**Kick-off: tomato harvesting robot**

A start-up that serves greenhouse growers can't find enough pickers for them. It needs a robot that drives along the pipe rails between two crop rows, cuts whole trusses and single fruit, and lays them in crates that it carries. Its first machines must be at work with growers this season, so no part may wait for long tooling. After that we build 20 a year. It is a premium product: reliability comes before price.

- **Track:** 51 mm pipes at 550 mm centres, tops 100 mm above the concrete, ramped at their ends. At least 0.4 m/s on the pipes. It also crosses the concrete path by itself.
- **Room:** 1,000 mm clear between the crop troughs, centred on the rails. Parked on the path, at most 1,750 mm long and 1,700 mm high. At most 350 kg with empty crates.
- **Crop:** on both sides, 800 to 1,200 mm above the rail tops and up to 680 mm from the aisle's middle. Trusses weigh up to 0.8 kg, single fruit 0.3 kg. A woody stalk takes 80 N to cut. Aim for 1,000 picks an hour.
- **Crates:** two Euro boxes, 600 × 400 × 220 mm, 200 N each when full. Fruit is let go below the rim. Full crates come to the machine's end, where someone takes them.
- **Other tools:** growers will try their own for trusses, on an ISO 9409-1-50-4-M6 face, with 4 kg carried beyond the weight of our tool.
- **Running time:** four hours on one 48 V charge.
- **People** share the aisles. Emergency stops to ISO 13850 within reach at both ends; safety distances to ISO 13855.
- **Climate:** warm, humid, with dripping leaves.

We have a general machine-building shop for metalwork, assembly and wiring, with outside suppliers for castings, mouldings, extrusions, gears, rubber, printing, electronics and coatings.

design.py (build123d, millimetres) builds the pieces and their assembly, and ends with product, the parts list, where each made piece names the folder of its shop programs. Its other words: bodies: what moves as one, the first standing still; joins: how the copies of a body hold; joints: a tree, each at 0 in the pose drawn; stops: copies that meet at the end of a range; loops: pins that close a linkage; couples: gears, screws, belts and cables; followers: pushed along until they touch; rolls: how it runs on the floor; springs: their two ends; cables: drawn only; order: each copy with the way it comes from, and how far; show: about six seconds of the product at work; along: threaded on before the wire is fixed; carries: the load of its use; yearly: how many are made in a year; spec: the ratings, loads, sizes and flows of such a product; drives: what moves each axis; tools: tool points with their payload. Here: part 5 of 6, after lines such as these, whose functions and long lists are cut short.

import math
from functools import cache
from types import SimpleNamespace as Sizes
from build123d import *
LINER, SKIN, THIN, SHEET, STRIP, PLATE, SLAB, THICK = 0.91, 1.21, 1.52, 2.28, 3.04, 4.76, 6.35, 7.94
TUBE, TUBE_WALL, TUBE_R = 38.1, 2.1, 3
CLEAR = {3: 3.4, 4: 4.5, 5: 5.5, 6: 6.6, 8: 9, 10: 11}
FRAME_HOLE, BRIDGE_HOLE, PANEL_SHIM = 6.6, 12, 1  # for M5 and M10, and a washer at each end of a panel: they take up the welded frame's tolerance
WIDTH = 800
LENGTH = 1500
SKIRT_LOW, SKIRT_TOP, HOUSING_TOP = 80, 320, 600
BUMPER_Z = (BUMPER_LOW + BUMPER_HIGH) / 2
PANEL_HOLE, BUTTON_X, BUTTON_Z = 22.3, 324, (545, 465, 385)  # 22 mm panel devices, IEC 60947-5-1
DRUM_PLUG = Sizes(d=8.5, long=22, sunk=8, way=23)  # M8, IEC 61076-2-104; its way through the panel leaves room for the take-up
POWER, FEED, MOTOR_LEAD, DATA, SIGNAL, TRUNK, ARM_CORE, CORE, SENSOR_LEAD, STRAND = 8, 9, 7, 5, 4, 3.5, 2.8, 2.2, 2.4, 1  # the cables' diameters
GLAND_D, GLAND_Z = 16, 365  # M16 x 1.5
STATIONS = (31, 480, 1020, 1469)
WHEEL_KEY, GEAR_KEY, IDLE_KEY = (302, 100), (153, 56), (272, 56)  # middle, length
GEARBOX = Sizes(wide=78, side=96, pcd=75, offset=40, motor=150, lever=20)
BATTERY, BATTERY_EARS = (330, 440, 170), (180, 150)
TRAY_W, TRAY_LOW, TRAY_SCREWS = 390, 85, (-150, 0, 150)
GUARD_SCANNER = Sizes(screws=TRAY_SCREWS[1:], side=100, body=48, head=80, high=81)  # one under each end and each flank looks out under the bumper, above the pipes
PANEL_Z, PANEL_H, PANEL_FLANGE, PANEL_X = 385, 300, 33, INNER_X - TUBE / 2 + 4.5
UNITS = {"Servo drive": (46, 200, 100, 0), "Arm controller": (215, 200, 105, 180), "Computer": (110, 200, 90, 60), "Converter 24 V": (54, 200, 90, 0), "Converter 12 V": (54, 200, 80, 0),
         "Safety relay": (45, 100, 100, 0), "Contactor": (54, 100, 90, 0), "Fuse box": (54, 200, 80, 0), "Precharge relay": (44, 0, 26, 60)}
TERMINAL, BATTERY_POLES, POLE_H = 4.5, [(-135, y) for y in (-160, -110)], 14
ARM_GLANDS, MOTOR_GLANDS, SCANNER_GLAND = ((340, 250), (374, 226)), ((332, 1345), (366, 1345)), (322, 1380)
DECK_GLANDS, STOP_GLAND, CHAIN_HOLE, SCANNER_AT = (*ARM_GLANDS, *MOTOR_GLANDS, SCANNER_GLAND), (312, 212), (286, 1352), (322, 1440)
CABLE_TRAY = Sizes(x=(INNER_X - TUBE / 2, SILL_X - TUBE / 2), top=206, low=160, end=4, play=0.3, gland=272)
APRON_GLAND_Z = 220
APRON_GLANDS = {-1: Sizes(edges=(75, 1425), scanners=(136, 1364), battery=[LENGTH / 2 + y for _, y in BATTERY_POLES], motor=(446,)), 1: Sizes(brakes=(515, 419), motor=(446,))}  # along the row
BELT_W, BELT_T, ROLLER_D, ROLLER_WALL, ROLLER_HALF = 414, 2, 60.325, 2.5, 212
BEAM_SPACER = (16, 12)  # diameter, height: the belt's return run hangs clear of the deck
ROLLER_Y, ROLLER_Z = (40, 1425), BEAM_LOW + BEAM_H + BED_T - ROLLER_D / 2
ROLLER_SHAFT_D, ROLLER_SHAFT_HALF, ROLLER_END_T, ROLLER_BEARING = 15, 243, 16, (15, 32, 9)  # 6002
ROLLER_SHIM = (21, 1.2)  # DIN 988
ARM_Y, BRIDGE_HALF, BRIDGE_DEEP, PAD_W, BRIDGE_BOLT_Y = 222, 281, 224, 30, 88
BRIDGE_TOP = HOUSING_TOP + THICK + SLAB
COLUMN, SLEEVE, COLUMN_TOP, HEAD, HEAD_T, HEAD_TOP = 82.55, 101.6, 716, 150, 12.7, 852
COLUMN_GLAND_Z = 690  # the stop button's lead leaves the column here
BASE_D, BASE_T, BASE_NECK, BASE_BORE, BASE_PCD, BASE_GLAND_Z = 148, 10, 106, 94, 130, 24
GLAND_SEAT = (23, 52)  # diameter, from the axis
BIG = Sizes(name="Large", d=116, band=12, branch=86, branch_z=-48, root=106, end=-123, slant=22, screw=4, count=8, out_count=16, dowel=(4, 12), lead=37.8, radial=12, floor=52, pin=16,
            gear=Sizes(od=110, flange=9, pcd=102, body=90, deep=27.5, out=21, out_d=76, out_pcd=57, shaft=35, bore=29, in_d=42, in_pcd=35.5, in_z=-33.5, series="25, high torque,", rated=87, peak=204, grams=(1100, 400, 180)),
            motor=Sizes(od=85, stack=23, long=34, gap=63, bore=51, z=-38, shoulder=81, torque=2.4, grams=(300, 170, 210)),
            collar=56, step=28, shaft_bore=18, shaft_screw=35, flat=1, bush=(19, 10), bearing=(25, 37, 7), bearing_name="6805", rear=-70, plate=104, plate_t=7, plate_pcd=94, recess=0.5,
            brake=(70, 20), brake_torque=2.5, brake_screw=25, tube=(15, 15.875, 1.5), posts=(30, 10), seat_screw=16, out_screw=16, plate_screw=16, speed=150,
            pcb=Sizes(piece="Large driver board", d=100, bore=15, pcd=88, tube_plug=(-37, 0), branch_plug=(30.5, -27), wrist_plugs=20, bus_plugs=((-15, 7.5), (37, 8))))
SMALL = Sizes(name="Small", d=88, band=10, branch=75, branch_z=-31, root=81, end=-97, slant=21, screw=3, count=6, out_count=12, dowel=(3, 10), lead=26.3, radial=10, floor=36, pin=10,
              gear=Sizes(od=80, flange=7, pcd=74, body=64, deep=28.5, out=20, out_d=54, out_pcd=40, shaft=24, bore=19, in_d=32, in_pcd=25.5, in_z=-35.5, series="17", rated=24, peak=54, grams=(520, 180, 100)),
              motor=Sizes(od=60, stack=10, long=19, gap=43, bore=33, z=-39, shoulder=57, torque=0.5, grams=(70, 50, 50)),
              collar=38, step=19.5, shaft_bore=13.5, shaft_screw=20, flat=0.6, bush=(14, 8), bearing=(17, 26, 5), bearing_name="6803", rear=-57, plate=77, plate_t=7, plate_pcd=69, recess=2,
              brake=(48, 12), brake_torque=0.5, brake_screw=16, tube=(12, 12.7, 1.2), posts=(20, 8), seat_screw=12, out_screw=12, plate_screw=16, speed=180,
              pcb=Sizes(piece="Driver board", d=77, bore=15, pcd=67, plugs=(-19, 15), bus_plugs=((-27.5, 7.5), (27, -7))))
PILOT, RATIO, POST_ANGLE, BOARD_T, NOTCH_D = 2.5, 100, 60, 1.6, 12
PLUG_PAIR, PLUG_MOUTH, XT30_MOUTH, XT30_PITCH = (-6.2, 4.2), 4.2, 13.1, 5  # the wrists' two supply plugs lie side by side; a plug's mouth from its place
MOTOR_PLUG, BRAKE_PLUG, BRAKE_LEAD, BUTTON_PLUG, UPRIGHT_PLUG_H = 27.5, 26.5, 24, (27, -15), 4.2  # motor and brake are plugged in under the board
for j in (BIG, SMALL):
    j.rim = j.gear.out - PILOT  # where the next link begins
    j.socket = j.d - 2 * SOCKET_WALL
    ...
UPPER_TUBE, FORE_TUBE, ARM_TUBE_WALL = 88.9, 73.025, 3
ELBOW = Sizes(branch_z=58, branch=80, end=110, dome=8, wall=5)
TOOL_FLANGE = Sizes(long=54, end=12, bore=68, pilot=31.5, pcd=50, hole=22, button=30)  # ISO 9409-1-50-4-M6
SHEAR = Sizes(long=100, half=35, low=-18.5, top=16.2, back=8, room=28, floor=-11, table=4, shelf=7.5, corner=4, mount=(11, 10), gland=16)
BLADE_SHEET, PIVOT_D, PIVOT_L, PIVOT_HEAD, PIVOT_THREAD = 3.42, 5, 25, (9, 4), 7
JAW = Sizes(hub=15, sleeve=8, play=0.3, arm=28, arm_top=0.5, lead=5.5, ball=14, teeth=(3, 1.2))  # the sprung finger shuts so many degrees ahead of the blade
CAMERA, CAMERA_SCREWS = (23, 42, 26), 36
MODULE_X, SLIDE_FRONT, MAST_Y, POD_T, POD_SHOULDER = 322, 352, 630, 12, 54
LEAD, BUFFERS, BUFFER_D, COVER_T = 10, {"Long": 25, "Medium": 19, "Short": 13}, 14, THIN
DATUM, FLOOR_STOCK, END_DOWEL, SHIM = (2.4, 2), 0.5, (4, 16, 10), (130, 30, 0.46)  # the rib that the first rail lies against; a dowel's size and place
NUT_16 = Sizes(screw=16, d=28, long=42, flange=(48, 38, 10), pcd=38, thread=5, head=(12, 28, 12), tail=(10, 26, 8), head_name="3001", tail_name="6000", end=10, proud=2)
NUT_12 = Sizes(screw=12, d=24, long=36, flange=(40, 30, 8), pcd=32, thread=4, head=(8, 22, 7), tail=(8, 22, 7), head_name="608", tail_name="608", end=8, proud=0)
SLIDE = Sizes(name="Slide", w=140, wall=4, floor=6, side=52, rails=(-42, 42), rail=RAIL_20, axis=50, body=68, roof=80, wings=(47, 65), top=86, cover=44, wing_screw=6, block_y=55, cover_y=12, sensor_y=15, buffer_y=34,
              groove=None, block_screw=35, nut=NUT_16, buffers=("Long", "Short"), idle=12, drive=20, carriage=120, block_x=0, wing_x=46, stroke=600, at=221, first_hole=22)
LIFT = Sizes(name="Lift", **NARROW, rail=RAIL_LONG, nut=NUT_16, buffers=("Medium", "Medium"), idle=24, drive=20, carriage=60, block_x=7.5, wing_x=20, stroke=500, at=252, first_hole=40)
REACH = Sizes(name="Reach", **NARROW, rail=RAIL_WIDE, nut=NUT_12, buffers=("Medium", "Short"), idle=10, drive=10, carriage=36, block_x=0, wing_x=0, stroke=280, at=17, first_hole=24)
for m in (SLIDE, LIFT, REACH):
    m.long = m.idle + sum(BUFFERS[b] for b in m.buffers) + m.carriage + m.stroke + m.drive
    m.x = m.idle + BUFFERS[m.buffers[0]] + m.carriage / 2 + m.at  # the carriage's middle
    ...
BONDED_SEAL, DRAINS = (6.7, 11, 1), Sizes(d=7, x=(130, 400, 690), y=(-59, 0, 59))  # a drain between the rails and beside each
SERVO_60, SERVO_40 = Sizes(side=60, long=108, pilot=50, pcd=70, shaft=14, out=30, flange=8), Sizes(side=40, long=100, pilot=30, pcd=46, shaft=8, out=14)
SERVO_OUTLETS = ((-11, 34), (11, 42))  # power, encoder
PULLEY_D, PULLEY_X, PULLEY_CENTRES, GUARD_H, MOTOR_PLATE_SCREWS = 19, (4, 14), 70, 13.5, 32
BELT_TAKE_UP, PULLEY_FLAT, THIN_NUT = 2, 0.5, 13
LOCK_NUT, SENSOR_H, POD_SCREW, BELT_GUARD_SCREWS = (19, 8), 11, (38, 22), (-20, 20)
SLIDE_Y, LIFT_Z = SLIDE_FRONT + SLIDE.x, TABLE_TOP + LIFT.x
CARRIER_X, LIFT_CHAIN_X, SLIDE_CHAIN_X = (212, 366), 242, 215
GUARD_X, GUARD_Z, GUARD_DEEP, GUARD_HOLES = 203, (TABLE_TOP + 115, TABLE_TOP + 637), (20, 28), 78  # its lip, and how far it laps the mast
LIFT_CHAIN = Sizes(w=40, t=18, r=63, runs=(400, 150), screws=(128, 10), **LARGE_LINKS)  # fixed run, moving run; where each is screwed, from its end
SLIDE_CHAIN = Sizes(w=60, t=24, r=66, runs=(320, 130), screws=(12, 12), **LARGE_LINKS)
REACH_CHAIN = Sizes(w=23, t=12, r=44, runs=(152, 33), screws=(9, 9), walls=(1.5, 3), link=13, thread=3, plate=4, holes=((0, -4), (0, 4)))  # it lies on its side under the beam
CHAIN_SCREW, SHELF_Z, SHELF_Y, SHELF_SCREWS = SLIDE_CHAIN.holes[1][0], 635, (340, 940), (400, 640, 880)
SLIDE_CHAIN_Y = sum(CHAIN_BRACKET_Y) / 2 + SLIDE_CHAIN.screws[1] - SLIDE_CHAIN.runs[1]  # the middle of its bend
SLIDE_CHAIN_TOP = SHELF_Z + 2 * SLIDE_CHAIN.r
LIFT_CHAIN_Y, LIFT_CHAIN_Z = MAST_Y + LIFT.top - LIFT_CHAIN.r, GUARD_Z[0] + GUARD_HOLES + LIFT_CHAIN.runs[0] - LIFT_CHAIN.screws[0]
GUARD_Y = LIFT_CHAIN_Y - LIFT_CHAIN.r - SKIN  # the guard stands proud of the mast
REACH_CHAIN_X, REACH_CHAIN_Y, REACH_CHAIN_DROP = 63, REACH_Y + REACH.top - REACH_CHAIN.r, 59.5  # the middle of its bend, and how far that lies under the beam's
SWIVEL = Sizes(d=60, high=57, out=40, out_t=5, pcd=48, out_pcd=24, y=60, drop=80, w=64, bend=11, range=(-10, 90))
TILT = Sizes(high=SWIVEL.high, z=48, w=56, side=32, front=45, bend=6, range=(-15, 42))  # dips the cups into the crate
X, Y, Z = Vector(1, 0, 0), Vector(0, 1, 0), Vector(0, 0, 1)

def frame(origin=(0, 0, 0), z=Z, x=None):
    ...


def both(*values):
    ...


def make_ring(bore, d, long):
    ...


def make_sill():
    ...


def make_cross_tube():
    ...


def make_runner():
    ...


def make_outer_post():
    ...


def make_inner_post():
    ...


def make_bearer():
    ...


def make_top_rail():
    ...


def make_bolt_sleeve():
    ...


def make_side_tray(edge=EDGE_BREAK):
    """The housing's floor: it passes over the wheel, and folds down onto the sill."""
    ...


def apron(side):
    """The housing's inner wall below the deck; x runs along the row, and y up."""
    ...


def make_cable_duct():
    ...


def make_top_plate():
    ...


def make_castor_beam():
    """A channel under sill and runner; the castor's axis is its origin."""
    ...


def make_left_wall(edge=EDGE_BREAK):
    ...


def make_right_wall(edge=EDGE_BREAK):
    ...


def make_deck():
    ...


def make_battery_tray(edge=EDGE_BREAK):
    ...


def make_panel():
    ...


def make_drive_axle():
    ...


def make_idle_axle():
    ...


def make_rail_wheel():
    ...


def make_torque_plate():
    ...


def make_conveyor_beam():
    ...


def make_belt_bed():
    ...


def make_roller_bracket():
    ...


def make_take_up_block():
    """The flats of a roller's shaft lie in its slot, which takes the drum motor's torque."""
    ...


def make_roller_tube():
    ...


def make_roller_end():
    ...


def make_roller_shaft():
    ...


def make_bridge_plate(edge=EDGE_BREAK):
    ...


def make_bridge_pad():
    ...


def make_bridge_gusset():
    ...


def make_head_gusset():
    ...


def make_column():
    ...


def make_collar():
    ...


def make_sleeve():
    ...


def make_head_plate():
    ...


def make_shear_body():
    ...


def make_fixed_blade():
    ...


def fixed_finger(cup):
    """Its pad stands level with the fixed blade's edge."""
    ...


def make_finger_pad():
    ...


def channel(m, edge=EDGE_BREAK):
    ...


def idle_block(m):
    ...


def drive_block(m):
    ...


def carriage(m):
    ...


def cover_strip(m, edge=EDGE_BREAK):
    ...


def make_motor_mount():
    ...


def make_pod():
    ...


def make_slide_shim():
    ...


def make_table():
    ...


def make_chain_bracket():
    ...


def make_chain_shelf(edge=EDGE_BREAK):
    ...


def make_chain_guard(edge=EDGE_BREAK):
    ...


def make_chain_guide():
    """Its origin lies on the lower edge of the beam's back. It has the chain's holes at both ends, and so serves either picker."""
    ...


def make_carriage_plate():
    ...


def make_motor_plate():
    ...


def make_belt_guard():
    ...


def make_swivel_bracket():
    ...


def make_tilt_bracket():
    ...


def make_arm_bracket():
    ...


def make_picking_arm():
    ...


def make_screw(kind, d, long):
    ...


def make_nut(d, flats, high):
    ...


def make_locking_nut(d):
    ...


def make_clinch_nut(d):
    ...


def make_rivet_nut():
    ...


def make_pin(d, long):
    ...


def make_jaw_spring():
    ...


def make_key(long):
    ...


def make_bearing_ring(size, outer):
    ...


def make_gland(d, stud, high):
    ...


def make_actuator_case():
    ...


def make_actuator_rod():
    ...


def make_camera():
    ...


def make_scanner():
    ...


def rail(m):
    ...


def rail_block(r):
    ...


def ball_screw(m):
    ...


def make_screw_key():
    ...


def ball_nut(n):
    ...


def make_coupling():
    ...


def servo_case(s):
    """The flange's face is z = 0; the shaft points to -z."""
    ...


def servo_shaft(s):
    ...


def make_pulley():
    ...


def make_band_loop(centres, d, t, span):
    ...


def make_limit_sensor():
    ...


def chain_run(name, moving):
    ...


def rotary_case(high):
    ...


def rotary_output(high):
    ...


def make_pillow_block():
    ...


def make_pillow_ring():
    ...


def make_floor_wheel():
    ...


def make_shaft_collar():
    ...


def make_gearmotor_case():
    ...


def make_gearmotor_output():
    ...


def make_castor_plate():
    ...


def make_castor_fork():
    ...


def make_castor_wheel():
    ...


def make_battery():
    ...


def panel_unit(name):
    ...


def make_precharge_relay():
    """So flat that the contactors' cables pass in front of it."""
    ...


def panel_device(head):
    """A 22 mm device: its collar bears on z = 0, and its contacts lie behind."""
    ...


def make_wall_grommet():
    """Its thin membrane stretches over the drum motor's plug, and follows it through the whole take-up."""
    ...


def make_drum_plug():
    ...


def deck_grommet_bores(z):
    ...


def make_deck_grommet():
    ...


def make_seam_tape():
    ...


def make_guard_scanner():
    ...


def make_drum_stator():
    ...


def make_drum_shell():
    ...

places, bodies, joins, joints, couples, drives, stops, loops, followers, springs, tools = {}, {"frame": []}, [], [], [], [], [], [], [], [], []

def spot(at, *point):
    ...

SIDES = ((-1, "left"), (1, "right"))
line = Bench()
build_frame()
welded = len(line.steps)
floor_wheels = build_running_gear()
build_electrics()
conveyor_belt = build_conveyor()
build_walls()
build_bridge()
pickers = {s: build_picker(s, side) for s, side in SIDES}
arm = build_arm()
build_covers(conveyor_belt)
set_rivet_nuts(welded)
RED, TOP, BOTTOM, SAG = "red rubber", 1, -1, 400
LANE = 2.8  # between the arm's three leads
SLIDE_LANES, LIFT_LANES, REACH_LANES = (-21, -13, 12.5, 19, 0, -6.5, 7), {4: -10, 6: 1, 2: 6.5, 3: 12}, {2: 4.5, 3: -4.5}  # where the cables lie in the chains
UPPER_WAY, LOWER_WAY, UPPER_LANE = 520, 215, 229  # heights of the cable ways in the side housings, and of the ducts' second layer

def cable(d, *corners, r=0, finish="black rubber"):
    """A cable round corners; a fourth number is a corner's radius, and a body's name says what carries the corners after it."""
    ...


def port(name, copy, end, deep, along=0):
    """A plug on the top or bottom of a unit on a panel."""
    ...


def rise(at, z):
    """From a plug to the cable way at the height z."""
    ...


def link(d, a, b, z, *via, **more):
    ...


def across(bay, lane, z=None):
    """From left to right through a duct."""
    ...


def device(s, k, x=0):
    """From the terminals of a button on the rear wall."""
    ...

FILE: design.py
def wire_supply():
    poles = [Vector(x - 10, LENGTH / 2 + y, TRAY_LOW + SHEET + BATTERY[2] + POLE_H - 5) for x, y in BATTERY_POLES]
    for pole, end, finish in ((poles[0], port("Fuse box", 1, BOTTOM, 40, -12), RED), (poles[1], port("Contactor", 2, BOTTOM, 62), "black rubber")):
        cable(POWER, pole, (-186, pole.Y, pole.Z, 26), (-204, pole.Y, APRON_GLAND_Z, 26), (end.X, pole.Y, APRON_GLAND_Z), *rise(end, APRON_GLAND_Z)[::-1], finish=finish)
    end = port("Fuse box", 1, BOTTOM, 72, -12)
    cable(FEED, *rise(end, LOWER_WAY + 25), (end.X, LENGTH - 90, LOWER_WAY + 25), *device(-1, 1)[::-1])  # charging
    for end, x in ((port("Fuse box", 1, TOP, 40, -12), 5), (port("Contactor", 2, TOP, 56), -5)):
        cable(POWER, *rise(end, UPPER_WAY), (end.X, LENGTH - 190, UPPER_WAY), *device(-1, 0, x)[::-1], finish=RED)
    for deep, finish in ((72, RED), (82, "black rubber")):
        link(POWER, port("Contactor", 2, BOTTOM, deep, -8), port("Contactor", 1, BOTTOM, deep, 8), LOWER_WAY + 35, finish=finish)
        link(POWER, port("Contactor", 1, TOP, deep - 14), port("Fuse box", 1, TOP, deep - 14, 12), UPPER_WAY + 12, finish=finish)
    link(FEED, port("Fuse box", 1, TOP, 68, -12), port("Servo drive", 1, TOP, 68, 10), UPPER_WAY + 15)
    link(FEED, port("Fuse box", 1, BOTTOM, 46, 12), port("Arm controller", 1, BOTTOM, 50, 80), LOWER_WAY, *across(0, 2))
    link(FEED, port("Fuse box", 1, BOTTOM, 60, -12), port("Servo drive", 5, BOTTOM, 60), LOWER_WAY, *across(0, 3), (316, 420))
    link(FEED, port("Contactor", 2, TOP, 44, -14), port("Fuse box", 1, TOP, 54, -12), UPPER_WAY + 4)
    link(DATA, port("Fuse box", 1, BOTTOM, 66, 12), port("Converter 12 V", 1, BOTTOM, 66, -10), LOWER_WAY + 25)
    link(DATA, port("Fuse box", 1, TOP, 50), port("Converter 24 V", 1, TOP, 50), UPPER_WAY + 30)  # beyond the contactors
    link(DATA, port("Converter 12 V", 1, TOP, 34), port("Converter 24 V", 2, TOP, 34), UPPER_WAY + 8)  # ahead of them
    link(DATA, port("Converter 12 V", 1, BOTTOM, 50), port("Computer", 1, BOTTOM, 40), LOWER_WAY + 12, (-306, 290), *across(0, 1))
    link(DATA, port("Converter 24 V", 1, BOTTOM, 50), port("Arm controller", 1, BOTTOM, 50, -90), LOWER_WAY, (-306, 270), *across(0, -3), (318, 270))
    link(SIGNAL, port("Converter 24 V", 2, TOP, 67), port("Safety relay", 1, TOP, 67, 10), UPPER_WAY + 51)
    link(DATA, port("Converter 24 V", 1, TOP, 62), port("Servo drive", 1, TOP, 62), UPPER_WAY + 45)
    link(DATA, port("Arm controller", 1, TOP, 70, 90), port("Servo drive", 5, TOP, 70, -10), UPPER_WAY + 15)
    link(DATA, port("Computer", 1, TOP, 50, -30), port("Arm controller", 1, TOP, 50, 70), UPPER_WAY)
    link(DATA, port("Computer", 1, TOP, 56, 30), port("Servo drive", 5, TOP, 56), UPPER_WAY)
    link(DATA, port("Servo drive", 4, BOTTOM, 50), port("Servo drive", 8, BOTTOM, 50), LOWER_WAY, (-306, 1150), *across(1, 3), (306, 1150))
    for k in (1, 2, 3, 5, 6, 7):  # from drive to drive: supply and bus; logic supply and safe torque off
        link(POWER, port("Servo drive", k, BOTTOM, 76), port("Servo drive", k + 1, BOTTOM, 88), LOWER_WAY + 40)
        link(DATA, port("Servo drive", k, TOP, 34, 10), port("Servo drive", k + 1, TOP, 34, -10), UPPER_WAY - 15)
    logic = [port("Converter 24 V", 2, BOTTOM, deep) for deep in (34, 42, 50)]  # the standing 24 V
    link(DATA, logic[0], port("Servo drive", 4, BOTTOM, 34), LOWER_WAY + 45)
    link(DATA, logic[1], port("Servo drive", 8, BOTTOM, 42), UPPER_LANE, (logic[1].X, 1150), *across(1, 4), (-logic[1].X, 1150))
    link(DATA, logic[2], port("Arm controller", 1, BOTTOM, 36, 10), UPPER_LANE, (logic[2].X, 1140), *across(1, 2), (292, 1055))
    load, feed, coil = (spot(places["Precharge relay"][0], u, v, UNITS["Precharge relay"][2]) for u, v in ((16, -20), (16, 0), (-16, 20)))
    top, bottom, end = *[port("Contactor", 1, side, 48, -14) for side in (TOP, BOTTOM)], port("Safety relay", 1, TOP, 48, -10)
    cable(SIGNAL, load, (top.X, top.Y, load.Z), top)  # the precharge relay lies across the second contactor
    cable(SIGNAL, feed, *[(-CABLE_TRAY.x[1], feed.Y, z) for z in (feed.Z, LOWER_WAY + 45)], *rise(bottom, LOWER_WAY + 45)[::-1])
    cable(SIGNAL, coil, (end.X, coil.Y, coil.Z), *rise(end, coil.Z)[::-1])


def wire_stops():
    def relay(end, deep, along=0):
        return port("Safety relay", 1, end, deep, along)

    for k in (1, 2):
        link(SIGNAL, relay(TOP, 30 + 6 * k, -10), port("Contactor", k, TOP, 30 + 6 * k, 12), UPPER_WAY - 15)
    left, left_front, right, right_front, middle = (spot(at, 0, 0, -42) for at in places["Stop button"])
    link(SIGNAL, left, relay(TOP, 94), UPPER_WAY + 6, (relay(TOP, 94).X, 1300))
    link(SIGNAL, left_front, relay(TOP, 84, 10), UPPER_WAY + 14, (relay(TOP, 84).X, 290))
    end, z = relay(BOTTOM, 55), LOWER_WAY - 5
    cable(SIGNAL, right_front, (right_front.X, right_front.Y, z), (340, 180, z), *across(0, 0, z)[::-1], (end.X, 290, z), *rise(end, z)[::-1])
    end, z = relay(TOP, 94, 10), UPPER_WAY + 30
    cable(SIGNAL, *device(-1, 1, -8), (end.X, LENGTH - 90, z), *rise(end, z)[::-1])  # the charging socket's contacts
    z, out = BRIDGE_TOP + 6, -COLUMN / 2 - 24
    cable(SIGNAL, middle, middle - Y * 16, (0, ARM_Y, COLUMN_GLAND_Z), (out, ARM_Y, COLUMN_GLAND_Z), (out, ARM_Y, z), (-STOP_GLAND[0], STOP_GLAND[1], z), relay(TOP, 56, 13.5), r=13)
    for k, start in enumerate(([right, right - Z * 30], device(1, 0, 8), device(1, 1, -8), device(1, 2, 8))):  # the right housing's stop button and devices
        end, (x, y, _), z = relay(BOTTOM, 94 - 6 * k, -12), start[1], LOWER_WAY - 5
        cable(SIGNAL, *start, (x, y, z), (BUTTON_X, 1150, z), *across(1, k - 1, z)[::-1], (end.X, 1050, z), *rise(end, z)[::-1])
    z, glands = APRON_GLAND_Z, APRON_GLANDS[-1]
    for start, y, end in zip((-2, LENGTH + 2), glands.edges, (relay(BOTTOM, 44), relay(BOTTOM, 80))):
        cable(SIGNAL, (0, start, BUMPER_Z), (0, y, BUMPER_Z), (0, y, z), (end.X, y, z), *rise(end, z)[::-1])
    for k, at in enumerate(places["Safety scanner"]):
        start, end = spot(at, sum(GUARD_SCANNER.screws) / 2, STATIONS[0] - TUBE / 2 + GUARD_SCANNER.side, -GUARD_SCANNER.body / 2), relay(BOTTOM, 52 + 8 * k, 12)
        x, y = (start.X, glands.scanners[k]) if k < 2 else (math.copysign(CABLE_TRAY.gland, start.X), start.Y)
        high = z if k < 2 else UPPER_LANE + 2
        via = [(x + 40, y + 40), (x + 40, 1050), *across(1, 0)[::-1], (end.X, 1050)] if k == 3 else [(end.X, y)]
        cable(DATA, start, (x, y, start.Z), *[(*p, high) for p in [(x, y), *via]], *rise(end, high)[::-1], r=17)
    for unit, copy, lane, along in (("Arm controller", 1, -1, -65), ("Computer", 1, 4, 30), ("Servo drive", 5, 3, -12)):  # safe stop, its signal, and safe torque off
        link(SIGNAL, relay(BOTTOM, 54 + 3 * lane, -12), port(unit, copy, BOTTOM, 62, along), UPPER_LANE, *across(0, lane), *[(318, 420)] * (copy > 1))
    link(SIGNAL, relay(TOP, 74, -10), port("Servo drive", 1, TOP, 74, -10), UPPER_WAY + 38)
    for s, at, y in zip((-1, 1), places["Wheel gearmotor"], APRON_GLANDS[1].brakes):  # Bowden cables
        lever, x = spot(at, 0, GEARBOX.side / 2 + GEARBOX.motor - 22, GEARBOX.offset + 30 + GEARBOX.lever - 4), BUTTON_X + 3 * s
        cable(DATA, *device(1, 2, 3 * s), (x, LENGTH - 90, z), (x, y, z), (lever.X, y, z), lever + Y * 14, lever, r=30)
    end = port("Arm controller", 1, BOTTOM, 46, 40)
    cable(DATA, (ROLLER_SHAFT_HALF + DRUM_PLUG.long, ROLLER_Y[1], ROLLER_Z), (end.X, ROLLER_Y[1], ROLLER_Z), (end.X, ROLLER_Y[1], LOWER_WAY + 30), *rise(end, LOWER_WAY + 30)[::-1])  # drum motor


def wire_sensors(m, at, body, hand=1):
    """Both leads leave the channel behind the carriage's last place, the first over the second's sensor; gives the way of their trunk from the splitter."""
    out, y, z, high = m.long - m.drive - 5, m.inner - 5, m.floor + 9, m.top - 29  # what the carriage bears passes over splitter and trunk
    for k, (x, lane) in enumerate(zip(m.sensors, ((m.sensor_y + 2.5, z + 4), (m.sensor_y, z)))):
        passing = [(x + 40, m.sensor_y, z), (m.sensors[1] - 40, m.sensor_y, z), *[(m.sensors[1] + u, *lane) for u in (-20, 5)]] * (1 - k)
        way_out = [(x + 10, m.sensor_y, z), *passing, (out, *lane), (out, y - 2.5 * k, high - 10), (out, y - 2.5 * k, high)]
        cable(SENSOR_LEAD, body, *[spot(at, u, hand * v, w) for u, v, w in way_out], r=3.3 * SENSOR_LEAD)
    splitter = [spot(at, out, hand * (y - 1.2), high + z) for z in (0, 14, 26)]
    cable(POWER, body, *splitter[:2], finish="black plastic")
    return splitter[1:]


def to_front(s, start, k, unit="Computer", along=0):
    """From below the rear deck."""
    if s > 0:
        end = port(unit, 1, TOP, 72 + 6 * k, along)
        return [(*start, UPPER_WAY + 40), *rise(end, UPPER_WAY + 40)[::-1]]
    end, z, outside = port(unit, 1, BOTTOM, 72 + 6 * k, along), LOWER_WAY + 10, (-PANEL_X - 104 - 6 * k, start[1])
    return [(*start, UPPER_WAY), (*outside, UPPER_WAY), (*outside, z), (-end.X, 1120, z), *across(1, -1 - k, z), (end.X, 1045, z), *rise(end, z)[::-1]]


def wire_picker(s, side):
    slide, lift, reach, swivel, tilt = (f"{side} {name}" for name in ("slide", "lift", "reach", "swivel", "tilt"))
    p, k = pickers[s], (s + 1) // 2
    slide_motor, lift_motor, reach_motor = *places["Servo"][2 * k:2 * k + 2], places["Small servo"][k]
    outlets = [(-SERVO_60.side / 2 - 7, y, z) for y, z in SERVO_OUTLETS]

    def from_drive(number, deep, hole):
        return [*rise(port("Servo drive", 4 * k + number, TOP, deep), UPPER_WAY + 22), (*hole, UPPER_WAY + 22)]

    end, motor_end = port("Servo drive", 4 * k + 1, BOTTOM, 44, 12), spot(places["Wheel gearmotor"][k], 0, GEARBOX.side / 2 + GEARBOX.motor, GEARBOX.offset)
    (y,), z = APRON_GLANDS[s].motor, APRON_GLAND_Z
    cable(FEED, motor_end, (motor_end.X, y, motor_end.Z), (motor_end.X, y, z), (end.X, y, z), *rise(end, z)[::-1])
    for d, (x, y, z), (u, v) in zip((MOTOR_LEAD, DATA), outlets, MOTOR_GLANDS[::-s]):
        hole, outlet = (s * u, v), spot(slide_motor, x, y, z + 14)
        cable(d, *from_drive(2, 70 + 4 * d, hole), (*hole, outlet.Z), outlet + Y * 30, outlet)
    eye, hole = Vector(s * SCANNER_AT[0], SCANNER_AT[1] - 12, HOUSING_TOP + 20), (s * SCANNER_GLAND[0], SCANNER_GLAND[1])
    cable(SIGNAL, eye, (*hole, eye.Z), *to_front(s, hole, 0))

    bend, low, high = SLIDE_CHAIN.r - SLIDE_CHAIN.t / 2, SHELF_Z + SLIDE_CHAIN.t / 2, SLIDE_CHAIN_TOP - SLIDE_CHAIN.t / 2
    chain_end, ahead = SLIDE_CHAIN_Y + SLIDE_CHAIN.runs[1] + 4, GUARD_Y - 14
    holes_ = [(s * (CHAIN_HOLE[0] + u), CHAIN_HOLE[1] + s * v) for u, v, _ in deck_grommet_bores(0)]

    def slide_chain(lane):
        x = s * (SLIDE_CHAIN_X + SLIDE_LANES[lane])
        return [(*holes_[lane], low), (x, SHELF_Y[1] + 270, low), slide, (x, SLIDE_CHAIN_Y - bend, low, bend), (x, SLIDE_CHAIN_Y - bend, high, bend)], x

    def lift_chain(lane):
        (run, x), r = slide_chain(lane), LIFT_CHAIN.r - LIFT_CHAIN.t / 2
        u = s * (LIFT_CHAIN_X + LIFT_LANES[lane])
        return run + [(x, chain_end, high), (u, LIFT_CHAIN_Y - r, high, 22), lift, (u, LIFT_CHAIN_Y - r, LIFT_CHAIN_Z + r, r), (u, LIFT_CHAIN_Y + r, LIFT_CHAIN_Z + r, r)], u, LIFT_CHAIN_Y + r

    def reach_chain(lane):
        (run, u, y), r, z = lift_chain(lane), REACH_CHAIN.r - REACH_CHAIN.t / 2 - 1, LIFT_Z - REACH_CHAIN_DROP + REACH_LANES[lane]
        mouth, turn = s * (REACH_CHAIN_X + REACH_CHAIN.runs[0] + 6), s * (REACH_CHAIN_X - r)
        return run + [(u, y, z), (mouth, REACH_CHAIN_Y - r, z), reach, (turn, REACH_CHAIN_Y - r, z, r), (turn, REACH_CHAIN_Y + r, z, r)], REACH_CHAIN_Y + r, z

    for lane, (d, (x, y, z), hang) in enumerate(zip((MOTOR_LEAD, MOTOR_LEAD), outlets, MAST_CABLES[s])):
        (run, u), outlet = slide_chain(lane), spot(lift_motor, x, y, z - 10)
        up = [*from_drive(3, 80 + 8 * lane, holes_[lane]), *run, (u, ahead, high, 24), (u, ahead, high + 46, 24)]
        down = [outlet, outlet - Z * 30, (outlet.X, MAST_Y - 14, outlet.Z - 90), *[(s * a, MAST_Y - 14 if a > 300 else ahead, b, r) for (a, b), r in zip(hang, (SAG, SAG, 120, 50))]]
        cable(d, *up, *down[::-1])
    trunk = wire_sensors(SLIDE, p.slide, "frame")
    z = low + 18  # the trunk stays under the swivel bracket's lowest way
    cable(TRUNK, *from_drive(2, 44, holes_[7]), (*holes_[7], z), (trunk[1].X, holes_[7][1], z), trunk[1] + Y * 60, *trunk[::-1])
    trunk, (run, u) = wire_sensors(LIFT, p.lift, slide, -s), slide_chain(5)
    behind = (s * (MODULE_X - LIFT.w / 2 - 6), MAST_Y + GUARD_DEEP[1] + 12)  # down the mast, inside the chain guard
    cable(TRUNK, *from_drive(3, 44, holes_[5]), *run, (u, MAST_Y - 14, high, 14), (*behind, high + 12), (*behind, trunk[1].Z - 80), (behind[0], trunk[1].Y, trunk[1].Z - 20), *trunk[::-1], r=12)
    run, u, y = lift_chain(4)
    back, turned_up = spot(reach_motor, 0, 0, SERVO_40.long), (u - s * 19, y - 46)  # beside the lift's chain, and over the beam
    cable(MOTOR_LEAD, *from_drive(4, 80, holes_[4]), *run, (u, y, LIFT_Z - 38, 24), (*turned_up, LIFT_Z - 38, 24), (*turned_up, back.Z), (turned_up[0], back.Y, back.Z), back)
    trunk, (run, u, y) = wire_sensors(REACH, p.reach, lift, -s), lift_chain(6)
    turned_up, z = (u - s * 24, y - 58), LIFT_Z + REACH.w / 2 + 15
    cable(TRUNK, *from_drive(4, 44, holes_[6]), *run, (u, y, LIFT_Z - 38), (*turned_up, LIFT_Z - 38), (*turned_up, z), (turned_up[0], trunk[1].Y, z), (trunk[1].X, trunk[1].Y, z), *trunk[::-1], r=12)

    def on(at, *corners):
        return [spot(at, *corner) for corner in corners]

    under, top = -SWIVEL.high - SWIVEL.out_t, TILT.z + SWIVEL.d / 2
    run, y, z = reach_chain(3)
    hub = p.turret.position
    inlet, beside = (hub.X + s * (SWIVEL.d / 2 + u) for u in (0, 20))
    cable(DATA, *to_front(s, holes_[3], 2, "Arm controller", 100)[::-1], *run, (beside, y, z, 16), (beside, hub.Y, z, 16), (inlet, hub.Y, z))
    gland = (SHEAR.gland, SHEAR.half + 10, -2)
    cable(SIGNAL, swivel, *on(p.turret, (0, 12, top), (0, 12, top + 17), (60, 12, top + 17)), tilt, *on(p.tool.at, (-130, 20, 32), (-50, 59, -2), (gland[0], 59, -2), gland), r=13)
    run, y, z = reach_chain(2)
    over, riser = hub.Z + top + 25, Vector(beside - s * 6, y + 22, hub.Z + under / 2)  # the tilt's and the camera's lead meet the swivel on its axis
    plug = hub + Z * under / 2 + Vector(riser.X - hub.X, riser.Y - hub.Y).normalized() * SWIVEL.d / 2
    cable(SIGNAL, reach, plug, riser, (riser.X, riser.Y, over - 6), (hub.X, hub.Y, over - 6), swivel, hub + Z * top, r=13)
    cable(SIGNAL, *to_front(s, holes_[2], 1)[::-1], *run, (beside, y, z, 13), (beside, y + 26, z, 13), (beside, y + 26, over), (hub.X, hub.Y, over), swivel, *on(p.turret, (60, 0, top + 25)),
          tilt, *on(p.tool.camera, (-CAMERA[0] / 2 - 30, 0, 15), (-CAMERA[0] / 2, 0, 15)))


def plug_mouths(j, lane, wrist):
    """Where a lane's lead leaves the board for the cable tube, and for the branch: place, height over the board, and the way that it points."""
    b = j.pcb
    if lane == 0:
        return [((x, y), UPRIGHT_PLUG_H + CORE / 2, (1, 0)) for x, y in b.bus_plugs]
    y, aside = PLUG_PAIR[lane > 0], lane * XT30_PITCH / 2
    if j is SMALL:
        return [((x + PLUG_MOUTH, y), 1.5, (1, 0)) for x in b.plugs]
    tube = ((b.wrist_plugs - PLUG_MOUTH, y), 1.5, (-1, 0)) if wrist else ((b.tube_plug[0] + XT30_MOUTH, aside), 2.6, (1, 0))
    return [tube, ((b.branch_plug[0] - aside, b.branch_plug[1] + XT30_MOUTH), 2.6, (0, 1))]


def wire_joint(j, at, body, lane, wrist):
    """Corners from the board through the cable tube, and from the board into the branch."""
    top, y, r, notch = j.board - BOARD_T, LANE * lane, 3.1 * ARM_CORE, j.pcb.d / 2 - 2
    ((x, v), high, _), ((u, w), rise_, (du, dw)) = plug_mouths(j, lane, wrist)
    tube = [body, spot(at, x, v, top - high), (*spot(at, 0, y, top - high - 1.5), r), spot(at, 0, y, j.rings + 20)]
    z = j.rear - 4 if j is SMALL else j.plate_back - 10
    leaving = [(*spot(at, u + 9 * du, y if dw else w, top - rise_), r)] * bool(lane)
    branch = [body, spot(at, u, w, top - rise_), *leaving, (*spot(at, notch, y, top - 4.5), r), (*spot(at, notch, y, z), r), spot(at, j.floor + (6 if j is BIG else 17), y, z + (9 if j is BIG else 4))]
    return tube, branch

def dress(k):
    """The way of the shears' cable (0) or the camera's (1) from the wrist's tie to the bridge."""
    def tied(piece, copy, d, *along):
        return [spot(places[piece][copy], -d / 2 - DATA / 2 - 0.2 - DATA * k, 0, z) for z in along]

    def loose(corners, r):
        return [(x, y - DATA * k, z + DATA * k, r) for x, y, z in corners]

    return ["wrist 2", *tied("Wrist tie", 0, SMALL.d, 18, -24), "wrist 1", *[(*p, 50) for p in WRIST_LOOPS[k]],
            "forearm", *tied("Cable tie", 1, FORE_TUBE, 20, 0), *tied("Cable tie", 0, FORE_TUBE, 0, -25),
            "upper arm", *loose(ELBOW_LOOP, 35), *tied("Upper arm tie", 0, UPPER_TUBE, 35, -20), *loose(SHOULDER_LOOP[:2], 200), "frame", *loose(SHOULDER_LOOP[2:], 120), *loose(BRIDGE_LOOP, 24)]


def wire_arm():
    at, links = arm.at, arm.links
    size = {name: BIG if name < "J4" else SMALL for name in at}
    carrier = dict(zip(at, (links[1], links[2], links[2], links[3], links[4], links[5])))
    gland = spot(arm.base, GLAND_SEAT[1], 0, BASE_GLAND_Z)
    for lane, finish in ((-1, RED), (0, "green rubber"), (1, "black rubber")):  # 48 V, the bus pair, 0 V; in the wrists each outer lead has both poles
        d = ARM_CORE if lane else CORE
        runs = {name: wire_joint(size[name], at[name], carrier[name], lane, name == "J3") for name in at}

        def mouth(name, body):
            j = size[name]
            return [spot(at[name], 0, LANE * lane, j.hub - 5), body, (*spot(at[name], 0, LANE * lane, j.hub + (7 if j is BIG else 9)), 3.1 * ARM_CORE)]

        def back(corners):
            return [corners[0]] + corners[:0:-1]

        cable(d, *runs["J1"][0], *mouth("J1", "frame"), gland + Vector(-24, LANE * lane, 0), gland + Vector(10, LANE * lane, 0), finish=finish)
        cable(d, *runs["J2"][0], *mouth("J2", links[1]), *back(runs["J1"][1]), finish=finish)
        cable(d, *runs["J2"][1], spot(at["J2"], BIG.branch + 20, LANE * lane, BIG.branch_z), spot(at["J3"], BIG.branch + 20, LANE * lane, BIG.branch_z), *back(runs["J3"][1]), finish=finish)
        cable(d, *runs["J3"][0], *mouth("J3", links[3])[:2], spot(arm.elbow, 0, LANE * lane, ELBOW.branch_z), spot(at["J4"], SMALL.branch + 20, LANE * lane, SMALL.branch_z), *back(runs["J4"][1]), finish=finish)
        for a, b in (("J4", "J5"), ("J5", "J6")):
            cable(d, *runs[a][0], *mouth(a, carrier[b]), *back(runs[b][1]), finish=finish)
    top = SMALL.board - BOARD_T - UPRIGHT_PLUG_H
    for y in both(0.6):  # the guiding button
        u, v = BUTTON_PLUG[0], BUTTON_PLUG[1] + y
        cable(STRAND, links[5], *[spot(at["J6"], *p) for p in ((u, v, top), (u, v, top - 3.5), (0, y, top - 3.5), (0, y, SMALL.rim))],
              "hand", *[spot(arm.flange, x, y, TOOL_FLANGE.button) for x in (0, SMALL.d / 2 - 12)], r=3.3 * STRAND)
    for name, j in size.items():  # phases and brake
        cable(DATA if j is BIG else SIGNAL, carrier[name], spot(at[name], 0, j.lead, j.motor.z - (j.motor.long + j.motor.stack) / 2), spot(at[name], 0, j.lead, j.board))
        cable(CORE, carrier[name], spot(at[name], 0, -BRAKE_LEAD, j.brake_z - j.brake[1]), spot(at[name], 0, -BRAKE_PLUG, j.board + UPRIGHT_PLUG_H))

    # The base cable, the tool's two cables and the service lead hang outside. From tie to tie the tool's are longer than their way round the joints at the ends
    # of the ranges: that takes 300 at the flange, 480 at the wrist, 560 at the elbow, and 1130 from the upper arm to the deck
    start, end = (spot(BASE_PLUG, 0, 0, z) for z in both(64))
    hole = ARM_GLANDS[0]
    cable(10, gland + X * 10, gland + X * 42, start, end, (175, ARM_Y, 680, 120), (260, ARM_Y, 628, 80), (305, ARM_Y + 12, 645), (*hole, 645), port("Arm controller", 1, TOP, hole[0] - PANEL_X - SHEET, 54.5))
    hole = ARM_GLANDS[1]
    socket_ = Vector(WIDTH / 2, LENGTH / 2, GLAND_Z)
    end = port("Arm controller", 1, BOTTOM, 96, 95)
    cable(POWER, *rise(port("Computer", 1, TOP, 84, -40), UPPER_WAY + 20), (*hole, UPPER_WAY + 20), (*hole, 645), *[(*p, 60) for p in SERVICE_LEAD], socket_ + X * 58, (end.X, socket_.Y, socket_.Z), (end.X, socket_.Y, LOWER_WAY + 20), *rise(end, LOWER_WAY + 20)[::-1])
    gland, eye = spot(arm.tool.at, SHEAR.gland, SHEAR.half + 10, -2), [spot(arm.tool.camera, -CAMERA[0] / 2 - u, 0, 15) for u in (0, 26)]
    for k, (d, start, loop, end) in enumerate(((DATA, [gland, gland - Y * 24], TOOL_LOOP, port("Arm controller", 1, BOTTOM, 50, -40)), (SIGNAL, eye, CAMERA_LOOP, port("Computer", 1, BOTTOM, 56, -30)))):
        (x, y), z = ARM_GLANDS[k], LOWER_WAY + 8
        down = [(-x, y, 625), *[(-x, y, 550), (-x - 28, y, 510)] * (k == 0), (-x - 28 * (k == 0), y, z), (-330, 300, z), *across(0, 2 * k - 2, z), *[(end.X, 280, z)] * (k == 0)]
        cable(d, "hand", *start, *[(*p, 45) for p in loop], *dress(k), *down, *rise(end, z)[::-1])


# Where the loose cables hang
MAST_CABLES = {-1: ([(306, 1200), (306, 1010), (292, 850), (255, 815)], [(330, 1240), (320, 1045), (320, 880), (270, 800)]),
               1: ([(305, 1230), (288, 1170), (272, 950), (225, 850)], [(312, 1230), (296, 1170), (280, 950), (236, 850)])}
TOOL_LOOP = [(-45, 4, 1300), (-58, 8, 1250), (-40, 14, 1200), (25, 14, 1165), (58, 14, 1205), (46, 24, 1278)]
CAMERA_LOOP = [(-36, 222, 1325), (-24, 205, 1292), (-2, 130, 1282), (40, 72, 1280)]
WRIST_LOOPS = ([(70, 110, 1228), (66, 310, 1212), (90, 300, 1150), (122, 120, 1122)], [(80, 110, 1228), (84, 310, 1215), (104, 300, 1152), (126, 114, 1126)])
ELBOW_LOOP = [(275, 150, 1000), (290, 335, 1000), (195, 335, 985), (245, 140, 935)]
SHOULDER_LOOP = [(140, 90, 920), (70, 130, 906), (-35, 145, 920), (-110, 165, 906), (-170, 210, 840), (-188, 260, 700)]
BRIDGE_LOOP = [(-165, 272, 618), (0, 272, 618), (0, 322, 618), (-180, 322, 618), (-270, 280, 618)]  # it lies behind the gussets
SERVICE_LEAD = [(416, 320, 640), (406.2, 440, 547), (406.2, 530, 547), (458, 680, 420)]  # its clip lies between the second and the third
BASE_PLUG, TOOL_PLUG = frame((137, ARM_Y, 776), Vector(1, 0, -2)), frame((-14, 14, 1186), Vector(13, 0, -7))
MAST_PLUGS = frame((-306, MAST_Y - 14, 1105), Z, X), frame((-326.5, MAST_Y - 14, 1172), Vector(-1, 0, 20))

# Keyed couplings, moulded onto their cables
for body, at, steps in (("frame", BASE_PLUG, ((19, 34), (27, 14))), ("hand", TOOL_PLUG, ((9, 15),)), ("left slide", MAST_PLUGS[0], ((18, 72), (27, 34))), ("left slide", MAST_PLUGS[1], ((13, 42),))):
    for d, half in steps:
        cable(d, body, *[spot(at, 0, 0, z) for z in both(half)], finish="black plastic")
wire_supply()
wire_stops()
for s, side in SIDES:
    wire_picker(s, side)
wire_arm()


def copies(name, piece):
    return [at * piece for at in places[name]]


if __name__ == "__main__":
    assembly = Compound(children=[
        *copies("Cross tube", make_cross_tube()),  # Cross tube
        *copies("Sill", make_sill()),  # Sill
        *copies("Runner", make_runner()),  # Runner
        *copies("Bolt sleeve", make_bolt_sleeve()),  # Bolt sleeve
        *copies("Castor beam", make_castor_beam()),  # Castor beam
        *copies("Inner post", make_inner_post()),  # Inner post
        *copies("Outer post", make_outer_post()),  # Outer post
        *copies("Side tray", make_side_tray()),  # Side tray
        *copies("Left apron", apron(-1)),  # Left apron
        *copies("Right apron", apron(1)),  # Right apron
        *copies("Cable duct", make_cable_duct()),  # Cable duct
        *copies("Top rail", make_top_rail()),  # Top rail
        *copies("Top plate", make_top_plate()),  # Top plate
        *copies("Bearer", make_bearer()),  # Bearer
        *copies("Drive axle", make_drive_axle()),  # Drive axle
        *copies("Long key", make_key(WHEEL_KEY[1])),  # Long key
        *copies("Driven rail wheel", make_rail_wheel()),  # Driven rail wheel
        *copies("Rail wheel", make_rail_wheel()),  # Rail wheel
        *copies("Floor wheel", make_floor_wheel()),  # Floor wheel
        *copies("Pillow block", make_pillow_block()),  # Pillow block
        *copies("Pillow block ring", make_pillow_ring()),  # Pillow block ring
        *copies("Set screw M5x5", make_screw("Set", 5, 5)),  # Set screw M5x5
        *copies("Short key", make_key(GEAR_KEY[1])),  # Short key
        *copies("Wheel gearmotor", make_gearmotor_case()),  # Wheel gearmotor
        *copies("Wheel gearmotor output", make_gearmotor_output()),  # Wheel gearmotor output
        *copies("Torque plate", make_torque_plate()),  # Torque plate
        *copies("Cap screw M6x16", make_screw("Cap", 6, 16)),  # Cap screw M6x16
        *copies("Cap screw M10x65", make_screw("Cap", 10, 65)),  # Cap screw M10x65
        *copies("Locking nut M10", make_locking_nut(10)),  # Locking nut M10
        *copies("Cap screw M5x16", make_screw("Cap", 5, 16)),  # Cap screw M5x16
        *copies("Idle axle", make_idle_axle()),  # Idle axle
        *copies("Shaft collar", make_shaft_collar()),  # Shaft collar
        *copies("Set screw M5x6", make_screw("Set", 5, 6)),  # Set screw M5x6
        *copies("Castor plate", make_castor_plate()),  # Castor plate
        *copies("Castor fork", make_castor_fork()),  # Castor fork
        *copies("Castor wheel", make_castor_wheel()),  # Castor wheel
        *copies("Hex screw M6x10", make_screw("Hex", 6, 10)),  # Hex screw M6x10
        *copies("Cap screw M8x20", make_screw("Cap", 8, 20)),  # Cap screw M8x20
        *copies("Battery tray", make_battery_tray()),  # Battery tray
        *copies("Clinch nut M5", make_clinch_nut(5)),  # Clinch nut M5
        *copies("Battery", make_battery()),  # Battery
        *copies("Cap screw M5x8", make_screw("Cap", 5, 8)),  # Cap screw M5x8
        *copies("Button screw M5x12", make_screw("Button", 5, 12)),  # Button screw M5x12
        *copies("Panel", make_panel()),  # Panel
        *copies("Clinch nut M4", make_clinch_nut(4)),  # Clinch nut M4
        *copies("Washer M5", make_ring(5.3, 10, PANEL_SHIM)),  # Washer M5
        *copies("Arm controller", panel_unit("Arm controller")),  # Arm controller
        *copies("Computer", panel_unit("Computer")),  # Computer
        *copies("Cap screw M4x8", make_screw("Cap", 4, 8)),  # Cap screw M4x8
        *copies("Converter 24 V", panel_unit("Converter 24 V")),  # Converter 24 V
        *copies("Converter 12 V", panel_unit("Converter 12 V")),  # Converter 12 V
        *copies("Safety relay", panel_unit("Safety relay")),  # Safety relay
        *copies("Contactor", panel_unit("Contactor")),  # Contactor
        *copies("Fuse box", panel_unit("Fuse box")),  # Fuse box
        *copies("Precharge relay", make_precharge_relay()),  # Precharge relay
        *copies("Servo drive", panel_unit("Servo drive")),  # Servo drive
        *copies("Safety scanner", make_guard_scanner()),  # Safety scanner
        *copies("Deck grommet", make_deck_grommet()),  # Deck grommet
        *copies("Cable gland", make_gland(GLAND_D, 8, 20)),  # Cable gland
        *copies("Deck", make_deck()),  # Deck
        *copies("Beam spacer", make_ring(CLEAR[5], *BEAM_SPACER)),  # Beam spacer
        *copies("Belt bed", make_belt_bed()),  # Belt bed
        *copies("Conveyor beam", make_conveyor_beam()),  # Conveyor beam
        *copies("Rivet nut", make_rivet_nut()),  # Rivet nut
        *copies("Roller shaft", make_roller_shaft()),  # Roller shaft
        *copies("Roller end", make_roller_end()),  # Roller end
        *copies("Bearing 6002 inner ring", make_bearing_ring(ROLLER_BEARING, False)),  # Bearing 6002 inner ring
        *copies("Bearing 6002 outer ring", make_bearing_ring(ROLLER_BEARING, True)),  # Bearing 6002 outer ring
        *copies("Idler shim", make_ring(ROLLER_SHAFT_D + 0.05, *ROLLER_SHIM)),  # Idler shim
        *copies("Roller tube", make_roller_tube()),  # Roller tube
        *copies("Take-up block", make_take_up_block()),  # Take-up block
        *copies("Roller bracket", make_roller_bracket()),  # Roller bracket
        *copies("Set screw M5x20", make_screw("Set", 5, 20)),  # Set screw M5x20
        *copies("Cap screw M4x16", make_screw("Cap", 4, 16)),  # Cap screw M4x16
        *copies("Drum motor stator", make_drum_stator()),  # Drum motor stator
        *copies("Drum motor shell", make_drum_shell()),  # Drum motor shell
        *copies("Sunk screw M5x16", make_screw("Sunk", 5, 16)),  # Sunk screw M5x16
        *copies("Conveyor belt", make_band_loop(ROLLER_Y[1] - ROLLER_Y[0], ROLLER_D, BELT_T, both(BELT_W / 2))),  # Conveyor belt
        *copies("Cap screw M5x25", make_screw("Cap", 5, 25)),  # Cap screw M5x25
        *copies("Seam tape", make_seam_tape()),  # Seam tape
        *copies("Left wall", make_left_wall()),  # Left wall
        *copies("Stop button", panel_device([(29.5, 11), (20, 11), (20, 20), (40, 20), (40, 34, 6), (0, 39)])),  # Stop button
        *copies("Fixing ring", make_nut(22, 27, 6)),  # Fixing ring
        *copies("Isolator", panel_device([(29.5, 10), (24, 10), (22, 28, 2), (0, 28)])),  # Isolator
        *copies("Charging socket", panel_device([(29.5, 6), (31, 6), (31, 18, -1), (0, 18)])),  # Charging socket
        *copies("Depth camera", make_camera()),  # Depth camera
        *copies("Cap screw M3x8", make_screw("Cap", 3, 8)),  # Cap screw M3x8
        *copies("Right wall", make_right_wall()),  # Right wall
        *copies("Start button", panel_device([(29.5, 11, -1), (22, 11), (22, 12), (0, 12)])),  # Start button
        *copies("Mode switch", panel_device([(29.5, 11, -1), (20, 11), (20, 22, -1), (0, 22)])),  # Mode switch
        *copies("Brake release", panel_device([(29.5, 8), (10, 8), (10, 20), (34, 22), (34, 30, 3), (0, 30)])),  # Brake release
        *copies("Laser scanner", make_scanner()),  # Laser scanner
        *copies("Wall grommet", make_wall_grommet()),  # Wall grommet
        *copies("Drum plug", make_drum_plug()),  # Drum plug
        *copies("Bridge plate", make_bridge_plate()),  # Bridge plate
        *copies("Bridge pad", make_bridge_pad()),  # Bridge pad
        *copies("Column", make_column()),  # Column
        *copies("Collar", make_collar()),  # Collar
        *copies("Sleeve", make_sleeve()),  # Sleeve
        *copies("Head plate", make_head_plate()),  # Head plate
        *copies("Bridge gusset", make_bridge_gusset()),  # Bridge gusset
        *copies("Head gusset", make_head_gusset()),  # Head gusset
        *copies("Cap screw M10x70", make_screw("Cap", 10, 70)),  # Cap screw M10x70
        *copies("Slide channel", channel(SLIDE)),  # Slide channel
        *copies("Limit sensor", make_limit_sensor()),  # Limit sensor
        *copies("Slide rail", rail(SLIDE)),  # Slide rail
        *copies("Slide rail block", rail_block(SLIDE.rail)),  # Slide rail block
        *copies("Cap screw M5x12", make_screw("Cap", 5, 12)),  # Cap screw M5x12
        *copies("Slide carriage", carriage(SLIDE)),  # Slide carriage
        *copies("Slide ball screw", ball_screw(SLIDE)),  # Slide ball screw
        *copies("Slide ball nut", ball_nut(SLIDE.nut)),  # Slide ball nut
        *copies("Cap screw M5x20", make_screw("Cap", 5, 20)),  # Cap screw M5x20
        *copies("Cap screw M5x35", make_screw("Cap", 5, 35)),  # Cap screw M5x35
        *copies("Slide idle block", idle_block(SLIDE)),  # Slide idle block
        *copies("Bearing 6000 inner ring", make_bearing_ring(NUT_16.tail, False)),  # Bearing 6000 inner ring
        *copies("Bearing 6000 outer ring", make_bearing_ring(NUT_16.tail, True)),  # Bearing 6000 outer ring
        *copies("Long buffer", make_pin(BUFFER_D, BUFFERS["Long"])),  # Long buffer
        *copies("Dowel 4x16", make_pin(*END_DOWEL[:2])),  # Dowel 4x16
        *copies("Slide drive block", drive_block(SLIDE)),  # Slide drive block
        *copies("Bearing 3001 inner ring", make_bearing_ring(NUT_16.head, False)),  # Bearing 3001 inner ring
        *copies("Bearing 3001 outer ring", make_bearing_ring(NUT_16.head, True)),  # Bearing 3001 outer ring
        *copies("Short buffer", make_pin(BUFFER_D, BUFFERS["Short"])),  # Short buffer
        *copies("Lock nut", make_nut(12, LOCK_NUT[0], LOCK_NUT[1])),  # Lock nut
        *copies("Screw key", make_screw_key()),  # Screw key
        *copies("Motor mount", make_motor_mount()),  # Motor mount
        *copies("Coupling", make_coupling()),  # Coupling
        *copies("Servo", servo_case(SERVO_60)),  # Servo
        *copies("Servo shaft", servo_shaft(SERVO_60)),  # Servo shaft
        *copies("Cap screw M5x90", make_screw("Cap", 5, 90)),  # Cap screw M5x90
        *copies("Pod", make_pod()),  # Pod
        *copies("Slide shim", make_slide_shim()),  # Slide shim
        *copies("Bonded seal", make_ring(*BONDED_SEAL)),  # Bonded seal
        *copies("Locking nut M6", make_locking_nut(6)),  # Locking nut M6
        *copies("Slide cover", cover_strip(SLIDE)),  # Slide cover
        *copies("Button screw M3x8", make_screw("Button", 3, 8)),  # Button screw M3x8
        *copies("Chain shelf", make_chain_shelf()),  # Chain shelf
        *copies("Button screw M4x6", make_screw("Button", 4, 6)),  # Button screw M4x6
        *copies("Lift channel", channel(LIFT)),  # Lift channel
        *copies("Lift rail", rail(LIFT)),  # Lift rail
        *copies("Lift rail block", rail_block(LIFT.rail)),  # Lift rail block
        *copies("Button screw M5x20", make_screw("Button", 5, 20)),  # Button screw M5x20
        *copies("Cap screw M4x10", make_screw("Cap", 4, 10)),  # Cap screw M4x10
        *copies("Lift carriage", carriage(LIFT)),  # Lift carriage
        *copies("Lift ball screw", ball_screw(LIFT)),  # Lift ball screw
        *copies("Lift ball nut", ball_nut(LIFT.nut)),  # Lift ball nut
        *copies("Cap screw M4x35", make_screw("Cap", 4, 35)),  # Cap screw M4x35
        *copies("Lift idle block", idle_block(LIFT)),  # Lift idle block
        *copies("Lift drive block", drive_block(LIFT)),  # Lift drive block
        *copies("Sunk screw M6x20", make_screw("Sunk", 6, 20)),  # Sunk screw M6x20
        *copies("Sunk screw M5x12", make_screw("Sunk", 5, 12)),  # Sunk screw M5x12
        *copies("Lift cover", cover_strip(LIFT)),  # Lift cover
        *copies("Table", make_table()),  # Table
        *copies("Cap screw M6x25", make_screw("Cap", 6, 25)),  # Cap screw M6x25
        *copies("Chain bracket", make_chain_bracket()),  # Chain bracket
        *copies("Cap screw M4x12", make_screw("Cap", 4, 12)),  # Cap screw M4x12
        *copies("Slide chain fixed run", chain_run(SLIDE.name, False)),  # Slide chain fixed run
        *copies("Slide chain moving run", chain_run(SLIDE.name, True)),  # Slide chain moving run
        *copies("Button screw M4x10", make_screw("Button", 4, 10)),  # Button screw M4x10
        *copies("Chain guard", make_chain_guard()),  # Chain guard
        *copies("Button screw M3x5", make_screw("Button", 3, 5)),  # Button screw M3x5
        *copies("Lift chain fixed run", chain_run(LIFT.name, False)),  # Lift chain fixed run
        *copies("Lift chain moving run", chain_run(LIFT.name, True)),  # Lift chain moving run
        *copies("Carriage plate", make_carriage_plate()),  # Carriage plate
        *copies("Sunk screw M4x12", make_screw("Sunk", 4, 12)),  # Sunk screw M4x12
        *copies("Reach channel", channel(REACH)),  # Reach channel
        *copies("Reach rail", rail(REACH)),  # Reach rail
        *copies("Reach rail block", rail_block(REACH.rail)),  # Reach rail block
        *copies("Reach carriage", carriage(REACH)),  # Reach carriage
        *copies("Reach ball screw", ball_screw(REACH)),  # Reach ball screw
        *copies("Reach ball nut", ball_nut(REACH.nut)),  # Reach ball nut
        *copies("Button screw M4x16", make_screw("Button", 4, 16)),  # Button screw M4x16
        *copies("Reach idle block", idle_block(REACH)),  # Reach idle block
        *copies("Medium buffer", make_pin(BUFFER_D, BUFFERS["Medium"])),  # Medium buffer
        *copies("Bearing 608 inner ring", make_bearing_ring(NUT_12.tail, False)),  # Bearing 608 inner ring
        *copies("Bearing 608 outer ring", make_bearing_ring(NUT_12.tail, True)),  # Bearing 608 outer ring
        *copies("Reach drive block", drive_block(REACH)),  # Reach drive block
        *copies("Sunk screw M3x16", make_screw("Sunk", 3, 16)),  # Sunk screw M3x16
        *copies("Motor plate", make_motor_plate()),  # Motor plate
        *copies("Thin lock nut", make_nut(NUT_12.end, THIN_NUT, PULLEY_X[0])),  # Thin lock nut
        *copies("Small servo", servo_case(SERVO_40)),  # Small servo
        *copies("Small servo shaft", servo_shaft(SERVO_40)),  # Small servo shaft
        *copies("Pulley", make_pulley()),  # Pulley
        *copies("Set screw M3x5", make_screw("Set", 3, 5)),  # Set screw M3x5
        *copies("Toothed belt", make_band_loop(PULLEY_CENTRES, PULLEY_D, 1.2, (PULLEY_X[0] + 2, PULLEY_X[1] - 2))),  # Toothed belt
        *copies("Belt guard", make_belt_guard()),  # Belt guard
        *copies("Sunk screw M3x25", make_screw("Sunk", 3, 25)),  # Sunk screw M3x25
        *copies("Sunk screw M4x16", make_screw("Sunk", 4, 16)),  # Sunk screw M4x16
        *copies("Reach cover", cover_strip(REACH)),  # Reach cover
        *copies("Chain guide", make_chain_guide()),  # Chain guide
        *copies("Reach chain fixed run", chain_run(REACH.name, False)),  # Reach chain fixed run
        *copies("Reach chain moving run", chain_run(REACH.name, True)),  # Reach chain moving run
        *copies("Button screw M3x10", make_screw("Button", 3, 10)),  # Button screw M3x10
        *copies("Swivel bracket", make_swivel_bracket()),  # Swivel bracket
        *copies("Swivel actuator", rotary_case(SWIVEL.high)),  # Swivel actuator
        *copies("Swivel actuator output", rotary_output(SWIVEL.high)),  # Swivel actuator output
        *copies("Tilt bracket", make_tilt_bracket()),  # Tilt bracket
        *copies("Tilt actuator", rotary_case(TILT.high)),  # Tilt actuator
        *copies("Tilt actuator output", rotary_output(TILT.high)),  # Tilt actuator output
        *copies("Picking arm", make_picking_arm()),  # Picking arm
        *copies("Arm bracket", make_arm_bracket()),  # Arm bracket
        *copies("Cap screw M4x20", make_screw("Cap", 4, 20)),  # Cap screw M4x20
        *copies("Shear body", make_shear_body()),  # Shear body
        *copies("Tool gland", make_gland(8, 6, 10)),  # Tool gland
        *copies("Linear servo", make_actuator_case()),  # Linear servo
        *copies("Linear servo rod", make_actuator_rod()),  # Linear servo rod
        *copies("Sunk screw M3x12", make_screw("Sunk", 3, 12)),  # Sunk screw M3x12
        *copies("Jaw spring", make_jaw_spring()),  # Jaw spring
        *copies("Jaw sleeve", make_ring(PIVOT_D + 0.02, JAW.sleeve, SHEAR.table - SHEAR.floor)),  # Jaw sleeve
        *copies("Fixed blade", make_fixed_blade()),  # Fixed blade
        *copies("Fixed cup", fixed_finger(True)),  # Fixed cup
        *copies("Tapping screw", make_screw("Tapping", 2.9, 9.5)),  # Tapping screw
        *copies("Finger pad", make_finger_pad()),  # Finger pad
